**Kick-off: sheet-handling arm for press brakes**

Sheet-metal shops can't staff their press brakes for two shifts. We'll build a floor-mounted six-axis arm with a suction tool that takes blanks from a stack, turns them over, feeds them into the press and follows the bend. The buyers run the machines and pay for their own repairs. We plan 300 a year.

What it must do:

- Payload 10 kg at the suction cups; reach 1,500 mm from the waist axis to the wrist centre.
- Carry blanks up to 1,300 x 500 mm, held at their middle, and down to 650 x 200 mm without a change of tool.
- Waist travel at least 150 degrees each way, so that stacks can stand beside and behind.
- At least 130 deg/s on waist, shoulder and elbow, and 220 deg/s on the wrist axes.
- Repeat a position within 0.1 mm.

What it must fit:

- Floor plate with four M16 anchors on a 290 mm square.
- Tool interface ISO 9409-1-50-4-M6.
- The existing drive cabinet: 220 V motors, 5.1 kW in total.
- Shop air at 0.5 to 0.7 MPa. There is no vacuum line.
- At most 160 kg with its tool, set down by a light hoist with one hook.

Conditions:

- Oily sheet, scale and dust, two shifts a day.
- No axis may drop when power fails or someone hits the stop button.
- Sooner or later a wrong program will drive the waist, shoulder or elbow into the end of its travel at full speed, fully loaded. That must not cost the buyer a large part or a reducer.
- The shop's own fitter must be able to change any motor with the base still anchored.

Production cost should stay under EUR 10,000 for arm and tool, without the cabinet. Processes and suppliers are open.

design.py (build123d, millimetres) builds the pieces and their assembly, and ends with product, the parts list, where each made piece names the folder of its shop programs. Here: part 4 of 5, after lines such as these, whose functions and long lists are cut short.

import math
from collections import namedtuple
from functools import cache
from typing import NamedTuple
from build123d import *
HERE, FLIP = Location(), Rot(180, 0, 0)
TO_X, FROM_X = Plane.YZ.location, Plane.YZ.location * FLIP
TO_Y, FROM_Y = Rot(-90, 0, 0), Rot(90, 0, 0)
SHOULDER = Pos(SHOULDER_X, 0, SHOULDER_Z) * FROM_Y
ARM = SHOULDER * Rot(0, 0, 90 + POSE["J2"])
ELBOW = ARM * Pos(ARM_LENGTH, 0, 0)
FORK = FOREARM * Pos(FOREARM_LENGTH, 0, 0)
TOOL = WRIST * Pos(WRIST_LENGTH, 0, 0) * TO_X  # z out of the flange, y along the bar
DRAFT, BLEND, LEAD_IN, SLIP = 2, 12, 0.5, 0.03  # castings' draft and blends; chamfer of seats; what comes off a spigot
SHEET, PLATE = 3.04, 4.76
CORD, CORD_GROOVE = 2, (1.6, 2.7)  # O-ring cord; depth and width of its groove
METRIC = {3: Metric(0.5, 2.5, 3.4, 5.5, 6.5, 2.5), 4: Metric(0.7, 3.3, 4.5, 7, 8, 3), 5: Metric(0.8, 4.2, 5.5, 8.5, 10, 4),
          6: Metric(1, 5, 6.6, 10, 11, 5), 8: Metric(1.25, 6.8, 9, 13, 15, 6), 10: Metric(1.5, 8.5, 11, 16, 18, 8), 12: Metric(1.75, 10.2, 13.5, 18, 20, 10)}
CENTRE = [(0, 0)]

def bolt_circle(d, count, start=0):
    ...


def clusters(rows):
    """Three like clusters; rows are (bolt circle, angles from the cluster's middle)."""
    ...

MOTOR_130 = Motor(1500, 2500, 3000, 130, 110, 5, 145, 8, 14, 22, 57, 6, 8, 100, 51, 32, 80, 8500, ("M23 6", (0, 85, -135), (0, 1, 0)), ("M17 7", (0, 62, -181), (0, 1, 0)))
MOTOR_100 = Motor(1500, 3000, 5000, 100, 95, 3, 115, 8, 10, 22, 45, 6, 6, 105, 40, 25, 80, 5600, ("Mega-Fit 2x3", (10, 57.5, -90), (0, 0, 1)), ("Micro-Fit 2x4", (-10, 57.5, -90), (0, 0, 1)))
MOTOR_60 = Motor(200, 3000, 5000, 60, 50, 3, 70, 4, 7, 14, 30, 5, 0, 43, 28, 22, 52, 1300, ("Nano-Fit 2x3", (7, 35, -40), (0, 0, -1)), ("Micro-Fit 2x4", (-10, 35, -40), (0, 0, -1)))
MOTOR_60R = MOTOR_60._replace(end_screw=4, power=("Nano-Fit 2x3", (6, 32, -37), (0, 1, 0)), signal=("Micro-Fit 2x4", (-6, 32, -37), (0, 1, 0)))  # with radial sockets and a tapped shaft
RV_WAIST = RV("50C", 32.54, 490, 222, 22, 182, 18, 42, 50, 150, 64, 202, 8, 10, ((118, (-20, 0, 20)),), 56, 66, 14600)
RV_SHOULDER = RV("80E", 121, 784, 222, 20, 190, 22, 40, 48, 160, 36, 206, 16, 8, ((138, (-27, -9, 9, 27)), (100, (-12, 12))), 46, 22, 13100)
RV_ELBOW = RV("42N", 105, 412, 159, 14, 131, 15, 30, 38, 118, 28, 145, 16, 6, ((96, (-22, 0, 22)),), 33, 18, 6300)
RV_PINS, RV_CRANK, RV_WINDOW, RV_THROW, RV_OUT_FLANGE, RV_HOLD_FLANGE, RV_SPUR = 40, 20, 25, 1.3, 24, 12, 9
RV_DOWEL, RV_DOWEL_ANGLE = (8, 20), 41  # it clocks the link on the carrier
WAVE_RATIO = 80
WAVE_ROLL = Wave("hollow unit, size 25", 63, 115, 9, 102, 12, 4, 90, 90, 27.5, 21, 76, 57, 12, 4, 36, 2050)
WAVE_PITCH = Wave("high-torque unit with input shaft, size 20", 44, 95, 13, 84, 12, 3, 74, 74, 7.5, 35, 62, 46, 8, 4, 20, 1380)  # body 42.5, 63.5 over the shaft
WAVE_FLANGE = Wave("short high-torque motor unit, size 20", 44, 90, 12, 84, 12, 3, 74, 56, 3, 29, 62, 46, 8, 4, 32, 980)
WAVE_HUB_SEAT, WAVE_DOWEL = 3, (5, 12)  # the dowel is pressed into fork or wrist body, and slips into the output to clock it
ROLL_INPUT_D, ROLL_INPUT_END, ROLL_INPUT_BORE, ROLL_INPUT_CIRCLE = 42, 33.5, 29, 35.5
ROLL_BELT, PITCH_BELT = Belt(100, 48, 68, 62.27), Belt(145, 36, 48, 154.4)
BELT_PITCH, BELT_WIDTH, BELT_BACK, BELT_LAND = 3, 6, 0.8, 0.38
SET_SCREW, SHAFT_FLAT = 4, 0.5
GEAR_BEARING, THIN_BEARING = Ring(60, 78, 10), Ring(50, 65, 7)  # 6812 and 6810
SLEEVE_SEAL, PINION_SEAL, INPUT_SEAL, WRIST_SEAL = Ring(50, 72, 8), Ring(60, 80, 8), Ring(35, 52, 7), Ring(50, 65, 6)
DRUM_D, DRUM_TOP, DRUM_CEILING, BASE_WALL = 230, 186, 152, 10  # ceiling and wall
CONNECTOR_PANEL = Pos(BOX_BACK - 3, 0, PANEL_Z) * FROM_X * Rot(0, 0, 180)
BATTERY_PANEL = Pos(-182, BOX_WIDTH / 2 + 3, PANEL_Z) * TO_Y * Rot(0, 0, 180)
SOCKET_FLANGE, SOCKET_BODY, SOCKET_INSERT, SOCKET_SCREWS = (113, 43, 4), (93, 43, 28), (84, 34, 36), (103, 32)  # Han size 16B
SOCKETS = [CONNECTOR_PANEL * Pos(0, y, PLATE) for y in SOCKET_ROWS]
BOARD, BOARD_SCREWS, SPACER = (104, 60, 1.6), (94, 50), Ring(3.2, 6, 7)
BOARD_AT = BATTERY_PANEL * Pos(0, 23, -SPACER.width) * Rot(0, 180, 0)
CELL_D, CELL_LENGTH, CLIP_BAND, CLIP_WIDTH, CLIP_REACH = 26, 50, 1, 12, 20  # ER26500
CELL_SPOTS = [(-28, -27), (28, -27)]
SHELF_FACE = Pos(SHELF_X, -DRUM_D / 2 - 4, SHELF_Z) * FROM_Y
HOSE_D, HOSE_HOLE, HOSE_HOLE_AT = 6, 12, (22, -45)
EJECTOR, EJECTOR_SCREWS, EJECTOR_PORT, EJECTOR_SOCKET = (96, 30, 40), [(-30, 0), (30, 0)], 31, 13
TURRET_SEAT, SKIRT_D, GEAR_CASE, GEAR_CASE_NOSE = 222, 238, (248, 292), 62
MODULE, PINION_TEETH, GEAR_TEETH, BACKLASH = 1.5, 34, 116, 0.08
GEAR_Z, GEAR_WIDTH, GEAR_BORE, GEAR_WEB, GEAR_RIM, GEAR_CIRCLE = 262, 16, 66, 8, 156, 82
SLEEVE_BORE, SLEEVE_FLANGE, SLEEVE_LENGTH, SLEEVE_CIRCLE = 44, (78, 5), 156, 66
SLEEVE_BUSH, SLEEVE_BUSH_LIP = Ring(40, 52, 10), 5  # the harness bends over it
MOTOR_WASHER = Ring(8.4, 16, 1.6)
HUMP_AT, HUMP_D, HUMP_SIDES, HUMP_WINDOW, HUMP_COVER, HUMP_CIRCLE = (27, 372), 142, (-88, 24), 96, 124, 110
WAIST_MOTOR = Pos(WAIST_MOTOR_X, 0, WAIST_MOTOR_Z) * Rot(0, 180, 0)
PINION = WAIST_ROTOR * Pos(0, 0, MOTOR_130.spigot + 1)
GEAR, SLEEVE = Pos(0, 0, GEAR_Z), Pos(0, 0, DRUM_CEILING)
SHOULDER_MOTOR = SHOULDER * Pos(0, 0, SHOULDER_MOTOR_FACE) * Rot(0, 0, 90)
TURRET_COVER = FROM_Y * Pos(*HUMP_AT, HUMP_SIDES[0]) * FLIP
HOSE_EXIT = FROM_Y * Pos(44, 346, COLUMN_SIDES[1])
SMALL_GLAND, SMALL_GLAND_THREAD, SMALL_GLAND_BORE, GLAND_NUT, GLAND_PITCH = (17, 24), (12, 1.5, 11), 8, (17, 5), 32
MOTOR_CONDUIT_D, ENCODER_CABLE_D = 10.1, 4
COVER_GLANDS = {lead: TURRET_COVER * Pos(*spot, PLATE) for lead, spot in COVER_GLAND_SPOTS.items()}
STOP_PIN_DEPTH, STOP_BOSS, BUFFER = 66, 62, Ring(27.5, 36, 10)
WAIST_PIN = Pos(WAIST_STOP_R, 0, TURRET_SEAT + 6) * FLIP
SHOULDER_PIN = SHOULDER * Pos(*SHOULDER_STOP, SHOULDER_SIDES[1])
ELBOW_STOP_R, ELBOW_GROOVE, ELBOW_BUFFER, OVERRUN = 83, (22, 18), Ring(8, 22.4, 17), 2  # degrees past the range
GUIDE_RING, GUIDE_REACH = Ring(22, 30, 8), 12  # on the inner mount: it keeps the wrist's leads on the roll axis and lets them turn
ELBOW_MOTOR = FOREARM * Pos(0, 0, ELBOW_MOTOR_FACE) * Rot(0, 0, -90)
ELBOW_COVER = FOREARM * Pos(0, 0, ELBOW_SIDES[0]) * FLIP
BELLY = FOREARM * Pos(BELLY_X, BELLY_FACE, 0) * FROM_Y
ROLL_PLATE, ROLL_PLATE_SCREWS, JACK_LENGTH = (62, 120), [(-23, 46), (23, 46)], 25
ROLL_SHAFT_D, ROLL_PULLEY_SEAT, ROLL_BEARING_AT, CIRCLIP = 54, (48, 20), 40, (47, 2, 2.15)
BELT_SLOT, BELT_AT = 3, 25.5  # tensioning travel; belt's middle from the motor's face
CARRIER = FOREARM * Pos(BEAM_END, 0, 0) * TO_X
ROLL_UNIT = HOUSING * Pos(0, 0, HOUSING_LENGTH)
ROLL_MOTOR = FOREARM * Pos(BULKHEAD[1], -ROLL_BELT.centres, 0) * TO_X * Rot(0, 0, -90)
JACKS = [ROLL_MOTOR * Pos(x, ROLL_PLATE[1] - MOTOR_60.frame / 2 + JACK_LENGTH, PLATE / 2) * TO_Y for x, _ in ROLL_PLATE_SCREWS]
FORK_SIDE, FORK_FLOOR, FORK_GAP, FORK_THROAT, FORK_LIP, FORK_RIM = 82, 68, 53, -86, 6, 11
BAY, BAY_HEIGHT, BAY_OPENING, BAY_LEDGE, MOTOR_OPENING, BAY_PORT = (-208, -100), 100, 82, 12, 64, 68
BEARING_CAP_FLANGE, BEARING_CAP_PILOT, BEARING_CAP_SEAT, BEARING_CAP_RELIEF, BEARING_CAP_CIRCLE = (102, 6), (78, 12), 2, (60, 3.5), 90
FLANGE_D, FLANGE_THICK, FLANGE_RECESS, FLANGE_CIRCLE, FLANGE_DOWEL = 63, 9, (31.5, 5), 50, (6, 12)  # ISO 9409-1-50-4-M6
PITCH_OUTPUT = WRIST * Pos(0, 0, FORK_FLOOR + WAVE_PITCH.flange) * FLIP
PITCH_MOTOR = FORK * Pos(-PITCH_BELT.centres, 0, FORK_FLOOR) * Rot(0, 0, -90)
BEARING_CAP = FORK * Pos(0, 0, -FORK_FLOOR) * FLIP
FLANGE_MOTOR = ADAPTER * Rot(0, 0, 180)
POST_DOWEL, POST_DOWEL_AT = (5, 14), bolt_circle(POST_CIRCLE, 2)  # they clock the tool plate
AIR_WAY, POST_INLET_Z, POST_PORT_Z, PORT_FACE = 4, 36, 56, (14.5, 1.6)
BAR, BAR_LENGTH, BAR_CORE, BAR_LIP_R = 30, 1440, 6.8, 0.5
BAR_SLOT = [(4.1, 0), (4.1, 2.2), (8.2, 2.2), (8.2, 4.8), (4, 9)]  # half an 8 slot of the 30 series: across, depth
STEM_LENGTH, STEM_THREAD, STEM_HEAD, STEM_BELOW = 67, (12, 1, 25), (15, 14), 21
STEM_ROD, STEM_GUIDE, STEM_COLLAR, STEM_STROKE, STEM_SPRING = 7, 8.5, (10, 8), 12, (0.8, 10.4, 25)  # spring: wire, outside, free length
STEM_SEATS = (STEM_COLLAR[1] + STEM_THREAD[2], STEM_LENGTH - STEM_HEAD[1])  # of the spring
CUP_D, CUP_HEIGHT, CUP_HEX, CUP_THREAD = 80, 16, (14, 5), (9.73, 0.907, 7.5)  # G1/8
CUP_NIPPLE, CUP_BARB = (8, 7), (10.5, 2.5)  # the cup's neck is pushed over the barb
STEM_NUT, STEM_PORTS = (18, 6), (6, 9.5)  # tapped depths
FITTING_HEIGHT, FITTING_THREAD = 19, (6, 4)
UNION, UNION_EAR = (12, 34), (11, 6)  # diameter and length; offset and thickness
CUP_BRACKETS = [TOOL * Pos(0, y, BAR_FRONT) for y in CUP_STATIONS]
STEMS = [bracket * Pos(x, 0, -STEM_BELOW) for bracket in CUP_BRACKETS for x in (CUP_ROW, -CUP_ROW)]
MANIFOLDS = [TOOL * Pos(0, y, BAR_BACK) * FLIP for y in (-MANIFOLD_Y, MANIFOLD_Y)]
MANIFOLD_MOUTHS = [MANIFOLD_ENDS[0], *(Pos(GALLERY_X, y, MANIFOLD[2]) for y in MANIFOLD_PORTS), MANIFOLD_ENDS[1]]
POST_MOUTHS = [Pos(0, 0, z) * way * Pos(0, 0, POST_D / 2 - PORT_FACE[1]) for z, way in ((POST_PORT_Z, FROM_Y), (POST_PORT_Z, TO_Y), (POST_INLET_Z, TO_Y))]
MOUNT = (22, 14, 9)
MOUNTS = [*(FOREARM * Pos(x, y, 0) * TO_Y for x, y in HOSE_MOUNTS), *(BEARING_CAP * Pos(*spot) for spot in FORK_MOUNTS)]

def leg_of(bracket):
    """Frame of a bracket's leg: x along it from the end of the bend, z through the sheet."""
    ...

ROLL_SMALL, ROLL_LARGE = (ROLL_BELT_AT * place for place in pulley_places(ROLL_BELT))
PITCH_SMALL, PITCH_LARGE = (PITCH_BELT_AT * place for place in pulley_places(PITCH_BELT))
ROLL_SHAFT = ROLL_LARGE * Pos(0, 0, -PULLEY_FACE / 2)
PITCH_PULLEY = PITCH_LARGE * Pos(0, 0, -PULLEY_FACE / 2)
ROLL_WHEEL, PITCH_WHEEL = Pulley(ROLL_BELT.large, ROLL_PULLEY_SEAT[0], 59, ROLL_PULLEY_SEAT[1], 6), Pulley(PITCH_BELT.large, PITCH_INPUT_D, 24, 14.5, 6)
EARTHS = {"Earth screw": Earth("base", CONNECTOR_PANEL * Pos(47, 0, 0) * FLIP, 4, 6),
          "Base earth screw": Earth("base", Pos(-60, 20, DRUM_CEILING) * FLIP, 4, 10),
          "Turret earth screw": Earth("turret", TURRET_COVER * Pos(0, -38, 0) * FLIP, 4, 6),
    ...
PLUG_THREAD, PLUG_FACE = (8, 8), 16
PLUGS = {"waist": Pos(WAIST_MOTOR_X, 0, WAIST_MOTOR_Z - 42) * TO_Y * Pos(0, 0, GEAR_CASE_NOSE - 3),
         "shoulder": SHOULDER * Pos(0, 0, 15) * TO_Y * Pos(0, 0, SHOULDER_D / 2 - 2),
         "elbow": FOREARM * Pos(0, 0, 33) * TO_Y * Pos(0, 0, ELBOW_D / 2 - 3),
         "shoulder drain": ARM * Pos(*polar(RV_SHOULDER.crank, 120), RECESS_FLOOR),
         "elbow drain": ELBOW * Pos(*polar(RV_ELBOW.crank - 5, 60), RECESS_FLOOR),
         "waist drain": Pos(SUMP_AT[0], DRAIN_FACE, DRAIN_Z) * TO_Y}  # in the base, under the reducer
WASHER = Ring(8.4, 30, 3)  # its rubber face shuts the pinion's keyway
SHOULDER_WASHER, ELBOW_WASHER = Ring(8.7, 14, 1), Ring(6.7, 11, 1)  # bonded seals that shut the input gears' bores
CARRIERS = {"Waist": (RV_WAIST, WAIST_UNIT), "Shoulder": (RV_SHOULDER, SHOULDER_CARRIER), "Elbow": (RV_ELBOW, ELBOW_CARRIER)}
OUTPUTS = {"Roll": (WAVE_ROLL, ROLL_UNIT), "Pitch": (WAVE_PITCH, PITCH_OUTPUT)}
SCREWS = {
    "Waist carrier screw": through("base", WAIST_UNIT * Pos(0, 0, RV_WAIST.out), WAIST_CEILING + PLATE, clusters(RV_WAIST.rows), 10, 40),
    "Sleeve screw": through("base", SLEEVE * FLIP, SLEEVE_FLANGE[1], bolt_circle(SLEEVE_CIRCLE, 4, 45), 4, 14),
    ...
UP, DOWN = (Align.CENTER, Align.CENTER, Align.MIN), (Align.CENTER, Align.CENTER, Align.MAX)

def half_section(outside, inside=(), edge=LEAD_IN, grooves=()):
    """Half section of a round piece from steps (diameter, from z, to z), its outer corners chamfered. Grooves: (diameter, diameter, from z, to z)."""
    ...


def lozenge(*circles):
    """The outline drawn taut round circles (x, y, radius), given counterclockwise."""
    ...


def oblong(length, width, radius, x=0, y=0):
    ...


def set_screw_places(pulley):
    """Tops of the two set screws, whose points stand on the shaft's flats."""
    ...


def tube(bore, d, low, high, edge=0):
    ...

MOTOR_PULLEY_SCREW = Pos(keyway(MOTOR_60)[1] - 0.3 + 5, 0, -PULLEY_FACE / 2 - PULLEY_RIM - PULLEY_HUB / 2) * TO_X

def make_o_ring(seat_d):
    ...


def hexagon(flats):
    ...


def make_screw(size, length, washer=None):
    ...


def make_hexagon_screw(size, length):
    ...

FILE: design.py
def make_ejector():
    """Valve, nozzle, vacuum switch and silencer in one block; it hangs on z = 0."""
    with BuildPart() as ejector:
        extrude(oblong(*EJECTOR[:2], 3), amount=EJECTOR[2])
        with Locations((-22, 0, EJECTOR[2]), (0, 0, EJECTOR[2])):  # valve coils
            Box(16, 24, 14, align=UP)
        with Locations([Pos(side * EJECTOR[0] / 2, 0, z) * TO_X for side, z in ((1, EJECTOR_PORT), (-1, EJECTOR_PORT), (-1, EJECTOR_SOCKET))]):  # air, vacuum and the M12 socket
            Cylinder(6, 20)
        with Locations(EJECTOR_SCREWS):
            Cylinder(2, 10, align=UP, mode=Mode.SUBTRACT)
    return ejector.part


def make_sleeve_bush():
    with BuildPart() as bush:
        revolve(half_section([(SLEEVE_BUSH.d, 0, SLEEVE_BUSH_LIP), (SLEEVE_BORE + 0.3, -SLEEVE_BUSH.width, 0)], [(SLEEVE_BUSH.bore, -SLEEVE_BUSH.width, SLEEVE_BUSH_LIP)], 0), Axis.Z)
        fillet(bush.faces().sort_by(Axis.Z)[-1].inner_wires()[0].edges(), SLEEVE_BUSH_LIP - 0.5)
        chamfer(bush.faces().sort_by(Axis.Z)[0].outer_wire().edges(), 1)
    return bush.part


def make_hose_union():
    """The hose runs along x, beside the screw."""
    (d, length), (offset, thick) = UNION, UNION_EAR
    with BuildPart() as union:
        extrude(lozenge((0, 0, 5), (0, offset - 2, 6)), amount=thick)
        with Locations(Pos(0, offset, d / 2 + 0.5) * TO_X):
            Cylinder(d / 2, length)
            Cylinder(HOSE_D / 2 + 0.1, length, mode=Mode.SUBTRACT)
        Hole(METRIC[4].clear / 2)
    return union.part


def make_grommet():
    with BuildPart() as grommet:
        revolve(half_section([(HOSE_HOLE + 6, 0, 2), (HOSE_HOLE + 0.3, -10, 0)], [(HOSE_D + 0.2, -10, 2)]), Axis.Z)
    return grommet.part


@cache
def make_fitting():
    with BuildPart() as fitting:
        revolve(half_section([(FITTING_THREAD[0], -FITTING_THREAD[1], 0), (11.8, 0, FITTING_HEIGHT - 2.5), (10, 0, FITTING_HEIGHT)]), Axis.Z)
        extrude(hexagon(12), amount=4)
        with Locations((0, 0, FITTING_HEIGHT)):
            CounterBoreHole(1.5, HOSE_D / 2 + 0.1, FITTING_HEIGHT - 2)
    return fitting.part


@cache
def make_cup_stem():
    """The plunger: its collar stops it against the spring, and the spring's guide ends the stroke."""
    with BuildPart() as stem:
        revolve(half_section([(STEM_COLLAR[0], 0, STEM_COLLAR[1]), (STEM_ROD, 0, STEM_LENGTH), (STEM_GUIDE, STEM_SEATS[0] + STEM_STROKE, STEM_LENGTH), (STEM_HEAD[0], STEM_SEATS[1], STEM_LENGTH)],
                             [(FITTING_THREAD[0], 0, STEM_PORTS[0]), (AIR_WAY, 0, STEM_LENGTH), (CUP_THREAD[0], STEM_LENGTH - STEM_PORTS[1], STEM_LENGTH)], 0.2), Axis.Z)
    return stem.part


@cache
def make_stem_sleeve():
    return tube(STEM_ROD + 2 * SLIP, STEM_THREAD[0], STEM_COLLAR[1], STEM_SEATS[0], 0.2)


@cache
def make_stem_spring():
    wire, d, _ = STEM_SPRING
    return tube(d - 2 * wire, d, 0, STEM_SEATS[1] - STEM_SEATS[0])


@cache
def make_cup_fitting():
    tip = -CUP_HEX[1] - CUP_NIPPLE[1]
    with BuildPart() as fitting:
        revolve(half_section([(CUP_THREAD[0], 0, CUP_THREAD[2]), (CUP_NIPPLE[0], tip + CUP_BARB[1], 0), (CUP_BARB[0], tip, tip + CUP_BARB[1])]), Axis.Z)
        extrude(hexagon(CUP_HEX[0]), amount=-CUP_HEX[1])
        Hole(2)
    return fitting.part


@cache
def make_cup():
    top, lip, tip = -CUP_HEX[1], -CUP_HEX[1] - CUP_HEIGHT, -CUP_HEX[1] - CUP_NIPPLE[1]
    bore = CUP_NIPPLE[0] / 2
    with BuildPart() as cup:
        with BuildSketch(Plane.XZ):
            Polygon((bore, lip + 4.4), (CUP_D / 3, lip + 4.4), (CUP_D / 2, lip), (CUP_D / 2, lip + 0.8), (0.37 * CUP_D, lip + 6.5), (7, top - 5.6), (7, top), (bore, top), align=None)
            with Locations((0, tip)):
                Rectangle(CUP_BARB[0] / 2, CUP_BARB[1], align=Align.MIN, mode=Mode.SUBTRACT)
        revolve(axis=Axis.Z)
    return cup.part


@cache
def make_stem_nut():
    with BuildPart() as nut:
        extrude(hexagon(STEM_NUT[0]), amount=STEM_NUT[1])
        Hole(STEM_THREAD[0] / 2)
    return nut.part


@cache
def make_slot_nut():
    """The slot runs along y; its lips bear on z = 0."""
    with BuildPart() as nut:
        with BuildSketch(Plane.XZ):
            Polygon((0, -5.5), (4.5, -5.5), (7.75, -2.3), (7.75, 0), (3.9, 0), (3.9, 1.2), (0, 1.2), align=None)
            mirror(about=Plane.YZ)
        extrude(amount=9, both=True)
        Hole(3)
    return nut.part


# ---------------------------------------------------------------- assembly
def screw_set(name):
    screws = SCREWS[name]
    screw = make_screw(screws.size, screws.length, screws.washer) if screws.standard == "ISO4762" else make_hexagon_screw(screws.size, screws.length)
    return [screws.face * Pos(*spot) * screw for spot in screws.spots]


def load_plates(joint, plate):
    return [SCREWS[f"{joint} carrier screw"].face * Rot(0, 0, third) * Pos(0, 0, -PLATE) * plate for third in (0, 120, 240)]


def slot_nuts(name):
    screws = SCREWS[name]
    return [screws.face * Pos(*spot, -screws.grip - BAR_SLOT[1][1]) * make_slot_nut() for spot in screws.spots]


def o_ring(place, seat_d, z):
    return place * Pos(0, 0, z) * make_o_ring(seat_d)


ROLL_ROTOR, PITCH_ROTOR = (pulley * Pos(0, 0, -BELT_AT) for pulley in (ROLL_SMALL, PITCH_SMALL))
ROLL_BEARING = ROLL_SHAFT * Pos(0, 0, ROLL_BEARING_AT)

WRIST_BEARING = BEARING_CAP * Pos(0, 0, BEARING_CAP_SEAT - THIN_BEARING.width)
CELL_CLIPS = [BATTERY_PANEL * Rot(0, 180, 0) * Pos(*spot) for spot in CELL_SPOTS]
CELLS = [clip * Pos(0, 0, CELL_D / 2 + CLIP_BAND + 0.2) for clip in CELL_CLIPS]
FITTINGS = [*(block * mouth for block in MANIFOLDS for mouth in MANIFOLD_MOUTHS), *(TOOL * mouth for mouth in POST_MOUTHS)]
VACUUM_WAYS = [(4, 0), (5, -4), (-3, -1), (-2, -1)]  # from fitting to fitting, through each manifold and through the post

# ---------------------------------------------------------------- parts list
RED, BLACK, GREY = "#c8202a paint", "black paint", "#6f6a66 paint"
# Base, turret, lower arm, forearm, fork and wrist body are solution treated and aged to T6 before machining: yield 165 MPa at least. The covers stay as cast.
# The pipe stand that props the arm for service, and the warning labels at the shoulder and elbow motors, aren't drawn.
CASTING, ALUMINIUM, STEEL_SHEET, GEAR_STEEL = "aluminium A356", "aluminium 6061-T6", "steel DC01", "case-hardening steel 16MnCr5"
MADE = {
    (CASTING, RED): ["Turret", "Lower arm", "Forearm", "Belly cover", "Wrist fork", "Wrist body", "Motor cap"],
    (CASTING, BLACK): ["Base", "Elbow cover", "Wrist cover"],
    (ALUMINIUM, RED): ["Roll housing"],
    (ALUMINIUM, "aluminium"): ["Roll pulley", "Pitch pulley", "Motor adapter", "Bearing cap", "Tool post", "Tool plate", "Manifold"],
    ("aluminium 6063-T6", "aluminium"): ["Tool bar"],
    ("aluminium 5052-H32", "aluminium"): ["Cup bracket"],
    (GEAR_STEEL, "steel"): ["Centre gear", "Waist pinion"],
    ("steel C45", "blackened steel"): ["Waist sleeve", "Roll shaft", "Trunnion", "Tool flange", "Stop dog"],
    ("wear steel 450 HB", "blackened steel"): [*(f"{joint} load plate" for joint in CARRIERS), *(f"{joint} load ring" for joint in OUTPUTS)],
    ("alloy steel 42CrMo4", "blackened steel"): ["Stop pin"],
    ("aluminium 1050-H14", "aluminium"): ["Crush link"],
    ("steel C45", GREY): ["Bearing carrier"],
    ("mild steel S235", "zinc steel"): ["Roll motor plate", "Pitch motor plate"],
    ("mild steel S235", "yellow zinc"): ["Stop block"],
    ("mild steel S235", "black zinc"): ["Base stop block"],
    ("structural steel S355", BLACK): ["Conduit bracket"],
    ("structural steel S355", "zinc steel"): ["Tie bracket"],
    ("mild steel S235", BLACK): ["Connector plate", "Battery cover", "Turret cover"],
    (STEEL_SHEET, BLACK): ["Window cover", "Ejector shelf"],
    ("acetal (POM)", "white plastic"): ["Roll sleeve"],
    ("rubber NBR", "black rubber"): ["Cover gasket"],
    ("FR4", "green plastic"): ["Battery board"],
}


def at(place, x=0, y=0, z=0):
    return [round(value, 3) for value in (place * Pos(x, y, z)).position]


def way(place, x=0, y=0, z=1):
    return [round(value, 6) for value in ((place * Pos(x, y, z)).position - place.position).normalized()]


def copies(name, count):
    return [f"{name}-{k + 1}" for k in range(count)]


def first(*names):
    return [f"{name}-1" for name in names]


def bought(name, finish, material, grams=None, **more):
    return {"bought": name, "finish": finish, "material": material, **({"grams": grams} if grams else {}), **more}


def threads(size, spots, start, end, pitch=None, male=False):
    return [{"male": male, "d": size, "pitch": pitch or METRIC[size].pitch, "from": [x, y, start], "to": [x, y, end]} for x, y in spots]


def bought_screw(screws, finish):
    size = f"M{screws.size}x{screws.length}"
    if not screws.washer:
        return {"bought": f"{screws.standard} {size}", "finish": finish}
    washer = "plain washer ISO 10644" if screws.washer == MOTOR_WASHER else "toothed lock washer DIN 6900-4"
    return bought(f"socket head screw {size} with captive {washer}", finish, "steel", threads=threads(screws.size, CENTRE, -screws.washer.width, -screws.length, male=True))


MOTOR_PARTS = {"frame": (BLACK, ALUMINIUM, 0.23), "stator": ("copper", "electrical steel M400-50A", 0.4), "brake": ("steel", "steel", 0.17),
               "encoder": ("green plastic", "FR4", 0), "rotor": ("steel", "steel", 0.2)}  # finish, material, share of the mass
RV_PARTS, WAVE_PARTS = {"case": 0.34, "carrier": 0.4, "gears": 0.23, "input": 0}, {"housing": 0.6, "output": 0.35, "input": 0}


def motor_pieces(motor, suffix="", more=""):
    name = f"AC servo motor, {motor.frame} frame, 220 V {motor.watts} W at {motor.rpm} rpm, {motor.top_rpm} rpm at most, with 24 V holding brake and 17-bit absolute encoder{more}"
    pieces = {f"Motor {motor.frame}{suffix} {part}": bought(name, finish, material, round(share * motor.grams)) for part, (finish, material, share) in MOTOR_PARTS.items()}
    if motor.end_screw:
        pieces[f"Motor {motor.frame}{suffix} rotor"]["threads"] = threads(motor.end_screw, CENTRE, motor.shaft_length, motor.shaft_length - 2.5 * motor.end_screw)
    return pieces


def rv_parts(joint):
    """The waist's hollow unit comes with the centre gear's lower bearing, which lies in its carrier, under the spur gears; more of its mass is in the case."""
    return {**RV_PARTS, **({"case": 0.41, "carrier": 0.32, "bearing inner ring": 0, "bearing outer ring": 0} if joint == "Waist" else {})}


def rv_pieces(joint, unit, input_threads=()):
    name = f"RV cycloidal reducer {unit.size}, ratio {unit.ratio}, {unit.torque} N m, with main bearings{', centre bearing' * (joint == 'Waist')} and output seal"
    tapped_holes = {"carrier": threads(10, clusters(unit.rows), unit.out, unit.out - RV_OUT_FLANGE + 3), "input": list(input_threads)}
    return {f"{joint} reducer {part}": bought(name, "blackened steel" if part == "case" else "steel", "steel", round(share * unit.grams), threads=tapped_holes.get(part, [])) for part, share in rv_parts(joint).items()}


def wave_pieces(joint, unit, input_threads=()):
    name = f"strain wave reducer, {unit.kind}, ratio {WAVE_RATIO}, {unit.torque} N m, sealed, with crossed roller bearing"
    spots = bolt_circle(unit.out_circle, unit.out_count, 180 / unit.out_count)
    tapped_holes = {"output": threads(unit.out_screw, spots, unit.out, unit.out - 3 * unit.out_screw), "input": list(input_threads)}
    return {f"{joint} reducer {part}": bought(name, "blackened steel", "steel", round(share * unit.grams), threads=tapped_holes.get(part, [])) for part, share in WAVE_PARTS.items()}


def bearing_pieces(name, number, size):
    return {f"{name} {ring} ring": bought(f"ball bearing {number}-2Z C3, {size.bore} x {size.d} x {size.width}", "steel", "steel") for ring in ("inner", "outer")}


def seal_piece(size):
    return bought(f"radial shaft seal TC {size.bore} x {size.d} x {size.width} FKM", "#6b3a22 rubber", "rubber FKM")


def o_ring_piece(seat_d):
    return bought(f"O-ring {seat_d - 2 * CORD} x {CORD} NBR 70", "black rubber", "rubber NBR")


def motor_pulley_piece(teeth):
    tapped_hole = {"male": False, "d": SET_SCREW, "pitch": METRIC[SET_SCREW].pitch, "from": at(MOTOR_PULLEY_SCREW, z=-0.5), "to": at(MOTOR_PULLEY_SCREW, z=-5)}
    return bought(f"flanged toothed pulley HTD 3M, {teeth} teeth, bore {MOTOR_60.shaft} with keyway", "aluminium", ALUMINIUM, threads=[tapped_hole])


PLUNGER = f"spring plunger for vacuum cups M{STEM_THREAD[0]} x {STEM_THREAD[1]}, stroke {STEM_STROKE}, with compression spring " + " x ".join(map(str, STEM_SPRING))
PLATED = ("Waist motor screw", "Shoulder motor screw", "Elbow carrier screw", "Pad screw", "Connector plate screw", "Socket screw", *EARTHS, "Cup bracket screw", "Bar screw", "Manifold screw")
PIECES = {
    **{name: {"folder": name.lower().replace(" ", "_"), "material": material, "finish": finish} for (material, finish), names in MADE.items() for name in names},
    **motor_pieces(MOTOR_130), **motor_pieces(MOTOR_100), **motor_pieces(MOTOR_60), **motor_pieces(MOTOR_60R, "R", ", radial sockets and tapped shaft"),
    **rv_pieces("Waist", RV_WAIST, threads(5, bolt_circle(GEAR_CIRCLE, 6), 0, -8)), **rv_pieces("Shoulder", RV_SHOULDER), **rv_pieces("Elbow", RV_ELBOW),
    **wave_pieces("Roll", WAVE_ROLL, threads(3, bolt_circle(ROLL_INPUT_CIRCLE, 6), -ROLL_INPUT_END, 6 - ROLL_INPUT_END)), **wave_pieces("Pitch", WAVE_PITCH), **wave_pieces("Flange", WAVE_FLANGE),
    **bearing_pieces("Gear bearing", 6812, GEAR_BEARING), **bearing_pieces("Thin bearing", 6810, THIN_BEARING),
    "Sleeve seal": seal_piece(SLEEVE_SEAL), "Pinion seal": seal_piece(PINION_SEAL), "Input seal": seal_piece(INPUT_SEAL), "Wrist seal": seal_piece(WRIST_SEAL),
    "Sleeve O-ring": o_ring_piece(SLEEVE_SEAL.bore),
    **{f"{joint} {part} O-ring": o_ring_piece(d) for joint, unit in (("Waist", RV_WAIST), ("Shoulder", RV_SHOULDER), ("Elbow", RV_ELBOW)) for part, d in (("case", unit.pilot), ("carrier", unit.hub))},
    **{f"{joint} belt": bought(f"timing belt HTD {belt.teeth * BELT_PITCH}-3M-{BELT_WIDTH}", "black rubber", "rubber CR") for joint, belt in (("Roll", ROLL_BELT), ("Pitch", PITCH_BELT))},
    "Roll motor pulley": motor_pulley_piece(ROLL_BELT.small), "Pitch motor pulley": motor_pulley_piece(PITCH_BELT.small),
    "Motor pulley set screw": {"bought": f"ISO4026 M{SET_SCREW}x5"},
    "Roll pulley set screw": {"bought": f"ISO4026 M{SET_SCREW}x{ROLL_WHEEL.screw_length}"}, "Pitch pulley set screw": {"bought": f"ISO4026 M{SET_SCREW}x{PITCH_WHEEL.screw_length}"},
    "Circlip": bought("circlip DIN 471 50 x 2", "blackened steel", "spring steel", flexible=True),
    **{name: bought(f"bonded sealing washer {size.bore} x {size.d} x {size.width}, steel and NBR", "zinc steel", "steel") for name, size in (("Pinion washer", WASHER), ("Shoulder input washer", SHOULDER_WASHER), ("Elbow input washer", ELBOW_WASHER))},
    "Jack screw": {"bought": f"ISO4026 M{SET_SCREW}x{JACK_LENGTH}"},
    **{name: bought(f"hardened dowel pin ISO 8734 {d} m6 x {length}", "steel", "steel") for name, (d, length) in (("Carrier dowel", RV_DOWEL), ("Output dowel", WAVE_DOWEL), ("Flange dowel", FLANGE_DOWEL), ("Post dowel", POST_DOWEL))},
    **{name: bought(f"polyurethane buffer sleeve {size.bore} x {size.d} x {size.width}, 90 Shore A", "black plastic", "TPU") for name, size in (("Stop buffer", BUFFER), ("Elbow buffer", ELBOW_BUFFER))},
    "Sleeve bush": bought(f"polyurethane tube end bush for a bore of {SLEEVE_BORE}", "black plastic", "TPU"),
    "Grease plug": bought("screw plug M8 with hexagon socket and bonded seal", "blackened steel", "steel", threads=threads(PLUG_THREAD[0], CENTRE, 0, -PLUG_THREAD[1], male=True)),
    "Bay plug": bought(f"closed rubber plug for a bore of {BAY_PORT}", "black rubber", "rubber NBR"),
    "Socket housing": bought("heavy-duty bulkhead socket, size 16B, 40 crimp contacts and earth, 500 V 16 A", "grey paint", "aluminium A380", 150),
    "Socket insert": bought("heavy-duty bulkhead socket, size 16B, 40 crimp contacts and earth, 500 V 16 A", "light grey plastic", "PC", 80),
    "Board spacer": bought(f"nylon spacer {SPACER.bore} x {SPACER.d} x {SPACER.width}", "white plastic", "PA6"),
    "Cell": bought("primary cell ER26500, 3.6 V 8.5 Ah, with protection, leads and plug", "#5a3c96 plastic", "steel", 55),
    "Cell clip": bought(f"P-clip {CELL_D} x {CLIP_WIDTH}", "zinc steel", "steel"),
    "Conduit gland": bought("flanged fitting for corrugated conduit NW 17", "black plastic", "PA6"),
    **{name: bought(f"{kind}, M12 x 1.5", "black plastic", "PA6", threads=threads(SMALL_GLAND_THREAD[0], CENTRE, 0, -SMALL_GLAND_THREAD[2], SMALL_GLAND_THREAD[1], True))
       for name, kind in (("Cover gland", "cable gland for 3 to 6.5"), ("Motor conduit gland", "straight fitting for corrugated conduit NW 7.5"))},
    "Gland nut": bought("lock nut for cable glands, M12 x 1.5", "black plastic", "PA6", threads=threads(SMALL_GLAND_THREAD[0], CENTRE, 0, GLAND_NUT[1], SMALL_GLAND_THREAD[1])),
    "Cable guide": bought(f"screw-on cable guide ring, bore {GUIDE_RING.bore}, M4", "black plastic", "PA6"),
    "Tie mount": bought("screw-on cable tie mount M4", "black plastic", "PA6"),
    "Ejector": bought("compact vacuum ejector with 24 V 2 W valves, non-return valve, vacuum switch and silencer", "aluminium", ALUMINIUM, 280, threads=threads(4, EJECTOR_SCREWS, 0, 10)),
    "Hose grommet": bought(f"rubber grommet {HOSE_D} in {HOSE_HOLE}", "black rubber", "rubber NBR"),
    "Air fitting": bought(f"push-in fitting M6 with sealing ring, for hose {HOSE_D}", "nickel", "brass", 7, threads=threads(FITTING_THREAD[0], CENTRE, 0, -FITTING_THREAD[1], male=True)),
    "Post plug": {"bought": "ISO4026 M6x6"},  # set in thread sealant
    "Hose union": bought(f"straight push-in union with fixing ear, for hose {HOSE_D}", "light grey plastic", "PBT-GF30"),
    # An open cup shuts its valve and then leaks 2 l/min, so the others keep their vacuum.
    "Cup valve": bought(f"vacuum saving valve M6, bypass 0.5, with push-in end for hose {HOSE_D}", "nickel", "brass", 9, threads=threads(FITTING_THREAD[0], CENTRE, 0, -FITTING_THREAD[1], male=True)),
    "Cup stem": bought(PLUNGER, "nickel", "brass", threads=threads(FITTING_THREAD[0], CENTRE, 0, STEM_PORTS[0]) + threads(CUP_THREAD[0], CENTRE, STEM_LENGTH, STEM_LENGTH - STEM_PORTS[1], CUP_THREAD[1])),
    "Stem sleeve": bought(PLUNGER, "nickel", "brass", threads=threads(STEM_THREAD[0], CENTRE, STEM_COLLAR[1], STEM_SEATS[0], STEM_THREAD[1], True)),
    "Stem spring": bought(PLUNGER, "steel", "stainless spring steel 301"),
    "Cup fitting": bought(f"flat vacuum cup {CUP_D} NBR for oiled sheet, with G1/8 nipple and sealing ring", "aluminium", ALUMINIUM, threads=threads(CUP_THREAD[0], CENTRE, 0, CUP_THREAD[2], CUP_THREAD[1], True)),
    "Suction cup": bought(f"flat vacuum cup {CUP_D} NBR for oiled sheet, with G1/8 nipple and sealing ring", "black rubber", "rubber NBR"),
    "Stem nut": {"bought": f"ISO4035 M{STEM_THREAD[0]}x{STEM_THREAD[1]}"},
    "Slot nut": bought("sliding slot nut M6 for slot 8", "zinc steel", "steel", threads=threads(6, CENTRE, 1.2, -5.5)),
    **{name: bought_screw(screws, "zinc steel" if name in PLATED else "blackened steel") for name, screws in SCREWS.items()},
}


# ---------------------------------------------------------------- mechanism
def motor(frame, k=1, rotor=True):
    return [f"Motor {frame} {part}-{k}" for part in MOTOR_PARTS if rotor or part != "rotor"]


def reducer(joint, *parts):
    return [f"{joint} reducer {part}-1" for part in parts]


def bearing(name, k=1):
    return [f"{name} bearing {ring} ring-{k}" for ring in ("inner", "outer")]


def screw_copies(name):
    return copies(name, len(SCREWS[name].spots))


def plates(joint):
    return copies(f"{joint} load plate", 3)


CUPS = [f"cup {k + 1}" for k in range(len(STEMS))]
NUTTED = ("Bar screw", "Manifold screw", "Cup bracket screw")
SLOT_NUTS = copies("Slot nut", sum(len(SCREWS[name].spots) for name in NUTTED))
AIR_FITTINGS = copies("Air fitting", len(FITTINGS))
BODIES = {
    "base": [*first("Base", "Waist sleeve", "Waist carrier O-ring", "Carrier dowel"), *plates("Waist"), *reducer("Waist", "carrier", "gears", "bearing outer ring")],
    "turret": [*first("Turret", "Waist reducer case", "Waist case O-ring", "Gear bearing outer ring", "Sleeve seal", "Pinion seal", "Turret cover", "Shoulder reducer case", "Shoulder case O-ring", "Input seal"),
               *motor(130, 1, False), *motor(130, 2, False), *copies("Stop pin", 2), *copies("Stop buffer", 2), *copies("Grease plug", 2),
               "Conduit gland-1", "Hose grommet-2", *copies("Cover gland", 2), *copies("Motor conduit gland", 2), *copies("Gland nut", len(COVER_GLANDS))],
    "lower arm": [*first("Lower arm", "Shoulder carrier O-ring", "Elbow carrier O-ring"), *reducer("Shoulder", "carrier", "gears"), *reducer("Elbow", "carrier", "gears"),
                  *copies("Conduit bracket", 2), *copies("Stop block", 2), "Grease plug-4", "Grease plug-5", *plates("Shoulder"), *plates("Elbow"),
                  "Carrier dowel-2", "Carrier dowel-3", *copies("Elbow buffer", 2), *copies("Crush link", 2)],
    "forearm": [*first("Forearm", "Elbow reducer case", "Elbow case O-ring", "Stop dog", "Elbow cover", "Window cover", "Belly cover", "Roll motor plate", "Roll belt", "Bearing carrier", "Roll housing", "Roll reducer housing"),
                *motor(100, 1, False), *motor(60, 1, False), *copies("Jack screw", 2), *first("Tie mount", "Cable guide", "Hose union", "Thin bearing outer ring"), "Input seal-2", "Conduit gland-2", "Grease plug-3"],
    "fork": [*first("Wrist fork", "Roll reducer output", "Roll sleeve", "Bay plug", "Pitch motor plate", "Pitch belt", "Pitch reducer housing", "Bearing cap", "Wrist seal", "Roll load ring", "Output dowel"),
             *motor(60, 2, False), *copies("Wrist cover", 2), *copies("Cover gasket", 2), "Tie mount-2", "Tie mount-3", "Thin bearing outer ring-2"],
    "wrist": [*first("Wrist body", "Pitch reducer output", "Pitch load ring", "Motor cap", "Motor adapter", "Flange reducer housing", "Trunnion"), *motor("60R", 1, False), "Output dowel-2", "Thin bearing inner ring-2"],
    "flange": [*first("Tool flange", "Flange reducer output", "Flange dowel", "Tool post", "Tool plate", "Tool bar", "Post plug"), *copies("Post dowel", 2), *copies("Cup bracket", len(CUP_BRACKETS)), *copies("Manifold", len(MANIFOLDS)),
               *copies("Stem sleeve", len(STEMS)), *copies("Stem spring", len(STEMS)), *copies("Stem nut", 2 * len(STEMS)), *AIR_FITTINGS, *SLOT_NUTS],
    **{cup: [f"{name}-{k}" for name in ("Cup stem", "Cup fitting", "Suction cup", "Cup valve")] for k, cup in enumerate(CUPS, 1)},
    "J1 centre gear": first("Centre gear", "Waist reducer input", "Waist reducer bearing inner ring", "Gear bearing inner ring"),
    "J1 rotor": first("Motor 130 rotor", "Waist pinion", "Pinion washer"),
    "J2 rotor": ["Motor 130 rotor-2", *first("Shoulder reducer input", "Shoulder input washer")],
    "J3 rotor": first("Motor 100 rotor", "Elbow reducer input", "Elbow input washer"),
    "J4 input": [*first("Roll shaft", "Roll reducer input", "Roll pulley", "Circlip", "Thin bearing inner ring"), *copies("Roll pulley set screw", 2)],
    "J4 rotor": first("Motor 60 rotor", "Roll motor pulley", "Motor pulley set screw"),
    "J5 input": [*first("Pitch reducer input", "Pitch pulley"), *copies("Pitch pulley set screw", 2)],
    "J5 rotor": ["Motor 60 rotor-2", "Pitch motor pulley-1", "Motor pulley set screw-2"],
    "J6 rotor": first("Motor 60R rotor", "Flange reducer input"),
}
# The hard stops of J1 to J3 lie 1.5 to 2 degrees past the ranges, so they aren't listed as stops; J4 to J6 have the controller's limits only
# Axis: the links it joins, its frame, its motor, and rated and peak N m and degrees a second at the joint.
# Motor's N m x ratio x efficiency: J1 5.73 x 111 x 0.75, J2 5.73 x 121 x 0.85, J3 4.77 x 105 x 0.85, J4 0.64 x 113.3 x 0.65, J5 0.64 x 106.7 x 0.7, J6 0.64 x 80 x 0.7.
# Peaks are threefold; those of J1, J4 and J6 and both figures of J3 and J5 are what the reducers bear, and the drivers are limited to them.
# 10 kg at the cups and the tool itself ask 32 N m of J4 and J5. The wrist's motors give rated torque to 3000 rpm, and run at 4500 to 4800 rpm for the top speeds.
# J6 is rated for a load of 2.5 kg m2: the bar with its cups, which has 0.5, and a centred 10 kg blank of up to 1440 x 590.
Axle = namedtuple("Axle", "on moves place frame copy rated peak speed")
AXES = {"J1": Axle("base", "turret", Pos(0, 0, TURRET_SEAT), 130, 1, 475, 1225, 163), "J2": Axle("turret", "lower arm", SHOULDER, 130, 2, 585, 1760, 148),
        "J3": Axle("lower arm", "forearm", ELBOW, 100, 1, 412, 1030, 171), "J4": Axle("forearm", "fork", ROLL_UNIT, 60, 1, 47, 137, 250),
        "J5": Axle("fork", "wrist", FORK, 60, 2, 44, 96, 270), "J6": Axle("wrist", "flange", TOOL, "60R", 1, 35, 96, 337)}
SHAFTS = {"J1 centre gear": ("turret", GEAR), "J1 rotor": ("turret", WAIST_MOTOR * FLIP), "J2 rotor": ("turret", SHOULDER_MOTOR), "J3 rotor": ("forearm", ELBOW_MOTOR), "J4 input": ("forearm", ROLL_LARGE),
          "J4 rotor": ("forearm", ROLL_SMALL), "J5 input": ("fork", PITCH_LARGE), "J5 rotor": ("fork", PITCH_SMALL), "J6 rotor": ("wrist", FLANGE_MOTOR)}


def hinge(name, on, moves, place, **more):
    return {"name": name, "type": "hinge", "on": on, "moves": moves, "at": at(place), "axis": way(place), **more}


def geared(follows, drive, ratio, joint, output):
    return {"follows": follows, "drive": drive, "ratio": ratio, "between": reducer(joint, "input", output), "unit": True}


def belted(axis, joint):
    return {"follows": f"{axis} rotor", "drive": f"{axis} input", "between": first(f"{joint} motor pulley", f"{joint} pulley"), "belt": f"{joint} belt-1"}


COUPLES = [geared("J1 centre gear", "J1", -RV_WAIST.ratio, "Waist", "gears"),
           {"follows": "J1 rotor", "drive": "J1 centre gear", "ratio": -GEAR_TEETH / PINION_TEETH, "between": first("Waist pinion", "Centre gear")},
           geared("J2 rotor", "J2", RV_SHOULDER.ratio, "Shoulder", "gears"), geared("J3 rotor", "J3", -RV_ELBOW.ratio, "Elbow", "gears"),
           geared("J4 input", "J4", -WAVE_RATIO, "Roll", "output"), belted("J4", "Roll"),
           geared("J5 input", "J5", -WAVE_RATIO, "Pitch", "output"), belted("J5", "Pitch"), geared("J6 rotor", "J6", -WAVE_RATIO, "Flange", "output")]
PRESSED = [("Stop pin-1", "Turret-1"), ("Stop pin-2", "Turret-1"), ("Flange dowel-1", "Tool flange-1"), ("Stop buffer-1", "Stop pin-1"), ("Stop buffer-2", "Stop pin-2"),
           ("Sleeve seal-1", "Turret-1"), ("Pinion seal-1", "Turret-1"), ("Input seal-1", "Turret-1"), ("Input seal-2", "Forearm-1"), ("Wrist seal-1", "Bearing cap-1"),
           ("Gear bearing inner ring-1", "Waist reducer input-1"), ("Thin bearing inner ring-1", "Roll shaft-1"), ("Thin bearing outer ring-2", "Bearing cap-1"),  # each bearing's other ring slides
           *((f"Carrier dowel-{k}", f"{joint} reducer carrier-1") for k, joint in enumerate(CARRIERS, 1)), *((dowel, "Tool post-1") for dowel in copies("Post dowel", 2)),
           *((buffer, "Lower arm-1") for buffer in copies("Elbow buffer", 2)), ("Output dowel-1", "Wrist fork-1"), ("Output dowel-2", "Wrist body-1"),
           ("Roll sleeve-1", "Wrist fork-1"), ("Bay plug-1", "Wrist fork-1"), ("Hose grommet-1", "Base-1"), ("Hose grommet-2", "Turret-1"), ("Sleeve bush-1", "Waist sleeve-1")]
# Rubber plugs, buffers and lip seals hold by their oversize, listed as press; the motor cap's face sealant isn't listed
JOINS = [*([*pair, "press"] for pair in PRESSED), *([f"Cell-{k}", f"Cell clip-{k}", "clamp"] for k in (1, 2))]


# ---------------------------------------------------------------- order of assembly
def put(names, place=None, travel=80):
    """The copies come in along the place's z."""
    step = {"put": [names] if isinstance(names, str) else names}
    return step if place is None else {**step, "from": way(place), "travel": travel}


def fasten(name):
    return put(screw_copies(name), SCREWS[name].face, SCREWS[name].length + 30)


def screwed(names, screws, travel=80):
    """A piece that comes in the way its screws do, and these screws."""
    return put(names, SCREWS[screws].face, travel), fasten(screws)


def on_plates(joint):
    return screwed(plates(joint), f"{joint} carrier screw")


def group(name, *steps):
    return {"group": name, "steps": list(steps)}


def stretched(name):
    return {"put": [name], "in_place": "opened"}


def ringed_reducer(joint, *more):
    dowel = put(f"Carrier dowel-{list(CARRIERS).index(joint) + 1}", CARRIERS[joint][1], 30)
    return group(f"{joint} reducer", put(reducer(joint, *rv_parts(joint))), dowel, stretched(f"{joint} case O-ring-1"), stretched(f"{joint} carrier O-ring-1"), *more)


def belt_motor(joint, k, place, pulley):
    return group(f"{joint} motor", put(motor(60, k)), put(f"{joint} motor plate-1", place), fasten(f"{joint} motor screw"), put(f"{joint} motor pulley-1", place), put(f"Motor pulley set screw-{k}", pulley * MOTOR_PULLEY_SCREW, 30))


def set_screws(joint, place, pulley):
    return [put(f"{joint} pulley set screw-{k + 1}", place * screw, 12) for k, screw in enumerate(set_screw_places(pulley))]


def cup_steps():
    nuts = copies("Stem nut", 2 * len(STEMS))
    for k, cup in enumerate(CUPS, 1):
        yield group(cup, put([f"{part}-{k}" for part in ("Cup stem", "Stem sleeve", "Stem spring")]), put(nuts[k - 1], TOOL * FLIP), put([f"Cup fitting-{k}", f"Suction cup-{k}"], TOOL))
        yield put(f"@{cup}", TOOL)
    yield put(nuts[len(STEMS):], TOOL * FLIP)
    yield put(copies("Cup valve", len(STEMS)), TOOL * FLIP)


FITTING_STEPS = [put(fitting, place, 20) for fitting, place in zip(AIR_FITTINGS, FITTINGS)]
ORDER = [
    put("Base-1"), *screwed("Base stop block-1", "Base stop screw"),
    # waist
    ringed_reducer("Waist", *screwed("Centre gear-1", "Centre gear screw"), put(bearing("Gear"), HERE)),
    group("turret", put("Turret-1"), put("Sleeve seal-1", FLIP, 120), *screwed("@Waist reducer", "Waist case screw", 120),
          put("Stop pin-1", WAIST_PIN), put("Stop buffer-1", WAIST_PIN), put("Stop pin-2", SHOULDER_PIN), put("Stop buffer-2", SHOULDER_PIN), put("Pinion seal-1", HERE), put("Input seal-1", SHOULDER * FLIP)),
    put("@turret", HERE), *on_plates("Waist"),
    group("sleeve", put("Waist sleeve-1"), stretched("Sleeve O-ring-1")), *screwed("@sleeve", "Sleeve screw", 320), *screwed("Tie bracket-1", "Tie bracket screw", 160), fasten("Base earth screw"), fasten("Floor earth screw"),
    {"put": ["Sleeve bush-1"], "path": [[0, 0, 14], [HUMP_AT[0], 0, 50], [0, 150, 0]]},
    group("waist motor", put(motor(130, 1)), put("Waist pinion-1", PINION), *screwed("Pinion washer-1", "Pinion screw")), put("@waist motor", HERE, 330), fasten("Waist motor screw"),
    # shoulder
    ringed_reducer("Shoulder"), *screwed("@Shoulder reducer", "Shoulder case screw", 180), put(motor(130, 2), SHOULDER * FLIP, 100), fasten("Shoulder motor screw"),
    *screwed("Shoulder input washer-1", "Shoulder input screw", 100),
    put("Lower arm-1", ARM), *on_plates("Shoulder"), *screwed("Stop block-1", "Front stop screw"), *screwed("Stop block-2", "Rear stop screw"), fasten("Pad screw"),
    # elbow
    ringed_reducer("Elbow"),
    group("forearm", put("Forearm-1"), put("Input seal-2", ELBOW_COVER), *screwed("@Elbow reducer", "Elbow case screw", 120), *screwed(motor(100), "Elbow motor screw", 100), *screwed("Elbow input washer-1", "Elbow input screw"),
          *screwed("Stop dog-1", "Dog screw"), *screwed("Hose union-1", "Rear mount screw"), *screwed("Tie mount-1", "Front mount screw"), *screwed("Cable guide-1", "Inner mount screw", 110), fasten("Forearm earth screw")),
    *screwed(copies("Crush link", 2), "Crush link screw", 30), put(copies("Elbow buffer", 2), ELBOW_COVER, 30), put("@forearm", ELBOW_COVER), *on_plates("Elbow"),
    *(put(f"Grease plug-{k + 1}", place, 40) for k, place in enumerate(PLUGS.values())),
    *screwed("Conduit bracket-1", "Shoulder bracket screw"), *screwed("Conduit bracket-2", "Elbow bracket screw"), fasten("Arm earth screw"),
    # roll
    belt_motor("Roll", 1, ROLL_MOTOR, ROLL_SMALL), put("@Roll motor", BELLY, 120), fasten("Roll plate screw"),
    put("Bearing carrier-1", CARRIER), *screwed("Roll housing-1", "Roll housing screw"),
    group("roll reducer", put(reducer("Roll", *WAVE_PARTS)), *screwed("Roll shaft-1", "Roll shaft screw"), put(bearing("Thin", 1), ROLL_SHAFT * FLIP),
          put("Circlip-1", ROLL_SHAFT * FLIP), put("Roll pulley-1", ROLL_SHAFT * FLIP), *set_screws("Roll", ROLL_SHAFT, ROLL_WHEEL)),
    *screwed("@roll reducer", "Roll case screw", 160), {"put": ["Roll belt-1"], "in_place": "threaded"}, put(copies("Jack screw", 2), JACKS[0], 40),
    group("fork", put("Wrist fork-1"), put("Output dowel-1", ROLL_UNIT * FLIP, 30), put("Roll sleeve-1", ROLL_UNIT * FLIP)), put("@fork", ROLL_UNIT, 220), put("Roll load ring-1", FORK, 120), fasten("Fork screw"),
    put("Bay plug-1", ROLL_UNIT, 180), *screwed(["Tie mount-2", "Tie mount-3"], "Fork mount screw"), fasten("Fork earth screw"),
    # pitch
    group("wrist body", put("Wrist body-1"), put("Output dowel-2", PITCH_OUTPUT * FLIP, 30), *screwed("Motor cap-1", "Cap screw", 30)),
    put("@wrist body", ROLL_UNIT, 150), *screwed(reducer("Pitch", *WAVE_PARTS), "Pitch case screw"), *screwed("Pitch load ring-1", "Wrist screw", 120),
    put("Pitch pulley-1", FORK), *set_screws("Pitch", PITCH_PULLEY, PITCH_WHEEL),
    belt_motor("Pitch", 2, PITCH_MOTOR, PITCH_SMALL), *screwed("@Pitch motor", "Pitch plate screw", 140), {"put": ["Pitch belt-1"], "in_place": "threaded"},
    # flange
    group("flange motor", put(motor("60R")), put("Motor adapter-1", TOOL), fasten("Flange motor screw")), put("@flange motor", TOOL, 150),
    *screwed(reducer("Flange", *WAVE_PARTS), "Flange case screw"), fasten("Flange corner screw"), fasten("Flange input screw"),
    group("tool flange", put("Tool flange-1"), put("Flange dowel-1", TOOL)), *screwed("@tool flange", "Tool flange screw"),
    # the J6 motor is plugged in through the open port; trunnion and bearing cap then go on over its leads
    *screwed("Trunnion-1", "Trunnion screw"),
    group("bearing cap", put("Bearing cap-1"), put(bearing("Thin", 2), FORK), put("Wrist seal-1", FORK)), *screwed("@bearing cap", "Bearing cap screw"),

    # glands and ejector; the harnesses are laid here, and the plates and covers close over them
    *screwed("Conduit gland-1", "Turret gland screw"), *screwed("Conduit gland-2", "Forearm gland screw"), put("Hose grommet-1", SHELF_FACE), put("Hose grommet-2", HOSE_EXIT),
    *screwed("Ejector shelf-1", "Shelf screw"), put("Ejector-1", SHELF_FACE), fasten("Ejector screw"),
    group("connector plate", put("Connector plate-1"), *(put([f"Socket housing-{k}", f"Socket insert-{k}"], CONNECTOR_PANEL) for k in (1, 2)), fasten("Socket screw"), fasten("Earth screw")),
    *screwed("@connector plate", "Connector plate screw"),
    group("turret cover", put("Turret cover-1"), put([*copies("Cover gland", 2), *copies("Motor conduit gland", 2)], TURRET_COVER), put(copies("Gland nut", len(COVER_GLANDS)), TURRET_COVER * FLIP), fasten("Turret earth screw")),
    *screwed("@turret cover", "Turret cover screw"),
    group("battery cover", put("Battery cover-1"), put(copies("Board spacer", 4), BOARD_AT), *screwed("Battery board-1", "Board screw"), put(copies("Cell clip", 2), BOARD_AT),
          put("Cell-1", CELLS[0] * FROM_X), put("Cell-2", CELLS[1] * TO_X), fasten("Cell clip screw")),
    *screwed("@battery cover", "Battery cover screw"),
    *screwed("Elbow cover-1", "Elbow cover screw", 140), *screwed("Window cover-1", "Window screw"), *screwed("Belly cover-1", "Belly screw"),
    put("Cover gasket-1", FORK), *screwed("Wrist cover-1", "Belt cover screw"), put("Cover gasket-2", FORK * FLIP), *screwed("Wrist cover-2", "Cable cover screw"),
    # tool
    group("post", put("Tool post-1"), put("Post plug-1", TOOL), put(copies("Post dowel", 2), TOOL), *FITTING_STEPS[-3:]), *screwed("@post", "Post screw"), *screwed("Tool plate-1", "Tool plate screw"),
    group("bar", put("Tool bar-1"), put(SLOT_NUTS, TOOL * TO_Y, BAR_LENGTH), *screwed(copies("Cup bracket", len(CUP_BRACKETS)), "Cup bracket screw"), *screwed(copies("Manifold", len(MANIFOLDS)), "Manifold screw"),
          *cup_steps(), *FITTING_STEPS[:-3]),
    put("@bar", TOOL), fasten("Bar screw"),
]


# ---------------------------------------------------------------- wiring and air
# The cabinet, with its breaker and the fuses of the 24 V and 5 V rails, is left out. Its six servo drivers, brake relays and stop circuit reach the arm at the two sockets on the base.
# Rails: motor phases, 220 V AC from each axis's driver, by the power socket: J1 and J2 6 A, J3 7.5 A, J4 to J6 1.6 A (peaks threefold).
#        Brakes, 24 V DC from each axis's relay, by the power socket, 0.3 to 0.8 A. The stop button cuts drivers and relays, and the brakes fall in.
#        Encoders, 5 V 0.15 A and one RS-485 pair from each driver, by the signal socket and the battery board, which adds 3.6 V from the two cells, each through 220 ohms and a diode.
#        The supply pairs are 0.25 mm2: the longest loop, to J6, has 0.8 ohm when warm, contacts included, and loses 0.12 V; behind a 5 m floor cable 4.77 V are left.
#        Each encoder's screen goes on by a pin of its own through every plug, and is earthed at the signal socket.
#        Ejector, 24 V 0.2 A from the cabinet's inputs and outputs, by its own lead: supply, 0 V, suction, blow-off and the vacuum switch.
# Outside the castings the motor wires lie in conduit from fitting to fitting: one length from the turret through the lower arm to the forearm, and one to the back nut of each large motor's plug.
# The lower arm's earth wire leaves the long one under a shrunk boot, which isn't drawn
# Through J1 and J4 wires and cables lie loose and greased, with no braid or tie, so each twists by itself; the thickest, an encoder cable, bears 450 degrees a metre.
# The arm's harness ends under the fork's cable cover, at the J5 motor and at two inline plugs for J6; these four plugs pass the roll sleeve one by one. The hose parts at a union on the forearm's back.
ENCODER_LINES = ("5V", "0V", "SDP", "SDN")
ENCODER_COLOURS = ("red", "black", "blue", "violet", "orange", "brown", "screen")
ENCODER_CABLE = {"kind": "2x0.25+2x2x0.08 screened torsion robot cable", "d": ENCODER_CABLE_D}
ENCODER_CORES = [f"{colour} {size} mm2" for colour, size in zip(ENCODER_COLOURS, (0.25, 0.25, 0.08, 0.08, 0.08, 0.08))] + ["screen"]
TURRET_AXES, ARM_AXES = ("J1", "J2"), ("J1", "J2", "J3", "J4", "J5")
PHASES = {"J1": (18, 6, 24, 0.8), "J2": (18, 6, 24, 0.8), "J3": (16, 7.5, 16, 0.8), "J4": (22, 1.6, 24, 0.3), "J5": (22, 1.6, 24, 0.3), "J6": (22, 1.6, 24, 0.3)}  # AWG and amps, of phases and of brake
MOTOR_PLACES = dict(zip(AXES, ((WAIST_MOTOR, MOTOR_130), (SHOULDER_MOTOR, MOTOR_130), (ELBOW_MOTOR, MOTOR_100), (ROLL_MOTOR, MOTOR_60), (PITCH_MOTOR, MOTOR_60), (FLANGE_MOTOR, MOTOR_60R))))
HOSE = {"kind": f"white PU hose {HOSE_D}x4", "d": HOSE_D}


def motor_ends(axis):
    place, size = MOTOR_PLACES[axis]
    return {f"{axis} {use}": {"on": f"Motor {AXES[axis].frame} frame-{AXES[axis].copy}", "by": plug, "at": at(place, *mouth), "out": way(place, *out), "row": way(place, 1, 0, 0), "fitted_in_place": size.frame >= 100, "keyed": "numbered sleeves"}
            for use, (plug, mouth, out) in (("motor", size.power), ("encoder", size.signal))}


def earth_wire(start, end, gauge=16):
    return ["PE", start, end, f"AWG{gauge} PTFE torsion green-yellow"]


def motor_wires(axis, start, end):
    """Phases and brake. Start and end: a plug, and how many of its pins come before this motor's six. The fourth is for earth."""
    gauge, amps, brake_gauge, brake = PHASES[axis]
    cores = {1: ("U", gauge, "red", amps), 2: ("V", gauge, "white", amps), 3: ("W", gauge, "black", amps), 5: ("BK+", brake_gauge, "brown", brake), 6: ("BK-", brake_gauge, "blue", brake)}
    return [[f"{axis}_{net}", *(f"{plug}.{before + pin}" for plug, before in (start, end)), f"AWG{size} PTFE torsion {colour}", load] for pin, (net, size, colour, load) in cores.items()]


def encoder_cable(axis, start, end):
    nets = [*(f"{axis}_{line}" for line in ENCODER_LINES), "VBAT", "GND", "SCREEN"]
    return {**ENCODER_CABLE, "from": start[0], "to": end[0],
            "cores": [[net, str(start[1] + pin), str(end[1] + pin), colour, 0.15 if pin < 3 else 0.02] for pin, (net, colour) in enumerate(zip(nets, ENCODER_CORES), 1)]}


def signal_cable(k, axis):
    cores = [*((f"{axis}_{line}", colour) for line, colour in zip(ENCODER_LINES, ENCODER_COLOURS)), ("SCREEN", "screen")]
    return {"kind": "2x2x0.14 screened cable", "d": 3.2, "from": "socket", "to": "board",
            "cores": [[net, str(5 * k + pin), str(5 * k + pin), colour, 0.15 if pin < 3 else 0.02] for pin, (net, colour) in enumerate(cores, 1)]}


def wrist_plugs(side, other):
    """The two inline plugs in the fork's cable pocket; side is 1 for the halves that go to the wrist."""
    return {name: {"body": "fork", "by": plug, "at": at(FORK, x, 0, -FORK_FLOOR - 10), "out": way(FORK, 0, side, 0), "row": way(FORK), "mates": f"{other}.{name}", "keyed": "numbered sleeves"}
            for name, plug, x in (("wrist power", "Micro-Fit 2x3", -80), ("wrist signal", "Micro-Fit 2x4", -95))}


def socket_end(k):
    return {"on": f"Socket housing-{k + 1}", "drawn": f"Socket insert-{k + 1}", "by": "heavy-duty 41", "amps": 16, "at": at(SOCKETS[k], z=SOCKET_BODY[2] + 2 - SOCKET_INSERT[2]), "out": way(SOCKETS[k] * FLIP), "keyed": "coding pins"}


def earth_end(name):
    place = EARTHS[name].place
    return {"on": f"{name}-1", "by": "ring M4", "at": at(place), "out": way(place, -1, 0, 0), "row": way(place)}


def gland_hold(copy, place, z=18):
    return {"by": copy, "at": at(place, z=z), "along": way(place)}


def cover_holds():
    return {f"{axis} {use} gland": {**gland_hold(f"{gland}-{k}", COVER_GLANDS[f"{axis} {use}"]), "after": "@turret cover"}
            for k, axis in enumerate(TURRET_AXES, 1) for use, gland in (("motor", "Motor conduit gland"), ("encoder", "Cover gland"))}


def bracket_hold(copy, place, bracket, off, aside=0):
    leg = place * leg_of(bracket)
    return {"tie": copy, "at": at(leg, bracket.leg_holes[0][0], aside, off), "along": way(leg, 1, 0, 0)}


def up_the_waist(length, x, y, *path):
    """From the base's tie up the waist's sleeve, at x and y."""
    return ["base tie", length, [x, y, DRUM_CEILING], [x, y, DRUM_CEILING + SLEEVE_LENGTH], *path]


def mount_hold(k, d):
    return {"tie": f"Tie mount-{k}", "at": at(MOUNTS[k], 7, 0, MOUNT[2] + d / 2), "along": way(MOUNTS[k], 1, 0, 0)}


def breakout(place, spot, along):
    return {"at": at(place, *spot), "along": way(place, *along)}


def fitting_end(copy, place, z):
    return {"on": copy, "by": "fitting", "at": at(place, z=z), "out": way(place)}


def air_fitting(k):
    return fitting_end(AIR_FITTINGS[k], FITTINGS[k], FITTING_HEIGHT)


def union_end(turn):
    return fitting_end("Hose union-1", MOUNTS[0] * Pos(0, UNION_EAR[0], UNION[0] / 2 + 0.5) * turn, UNION[1] / 2)
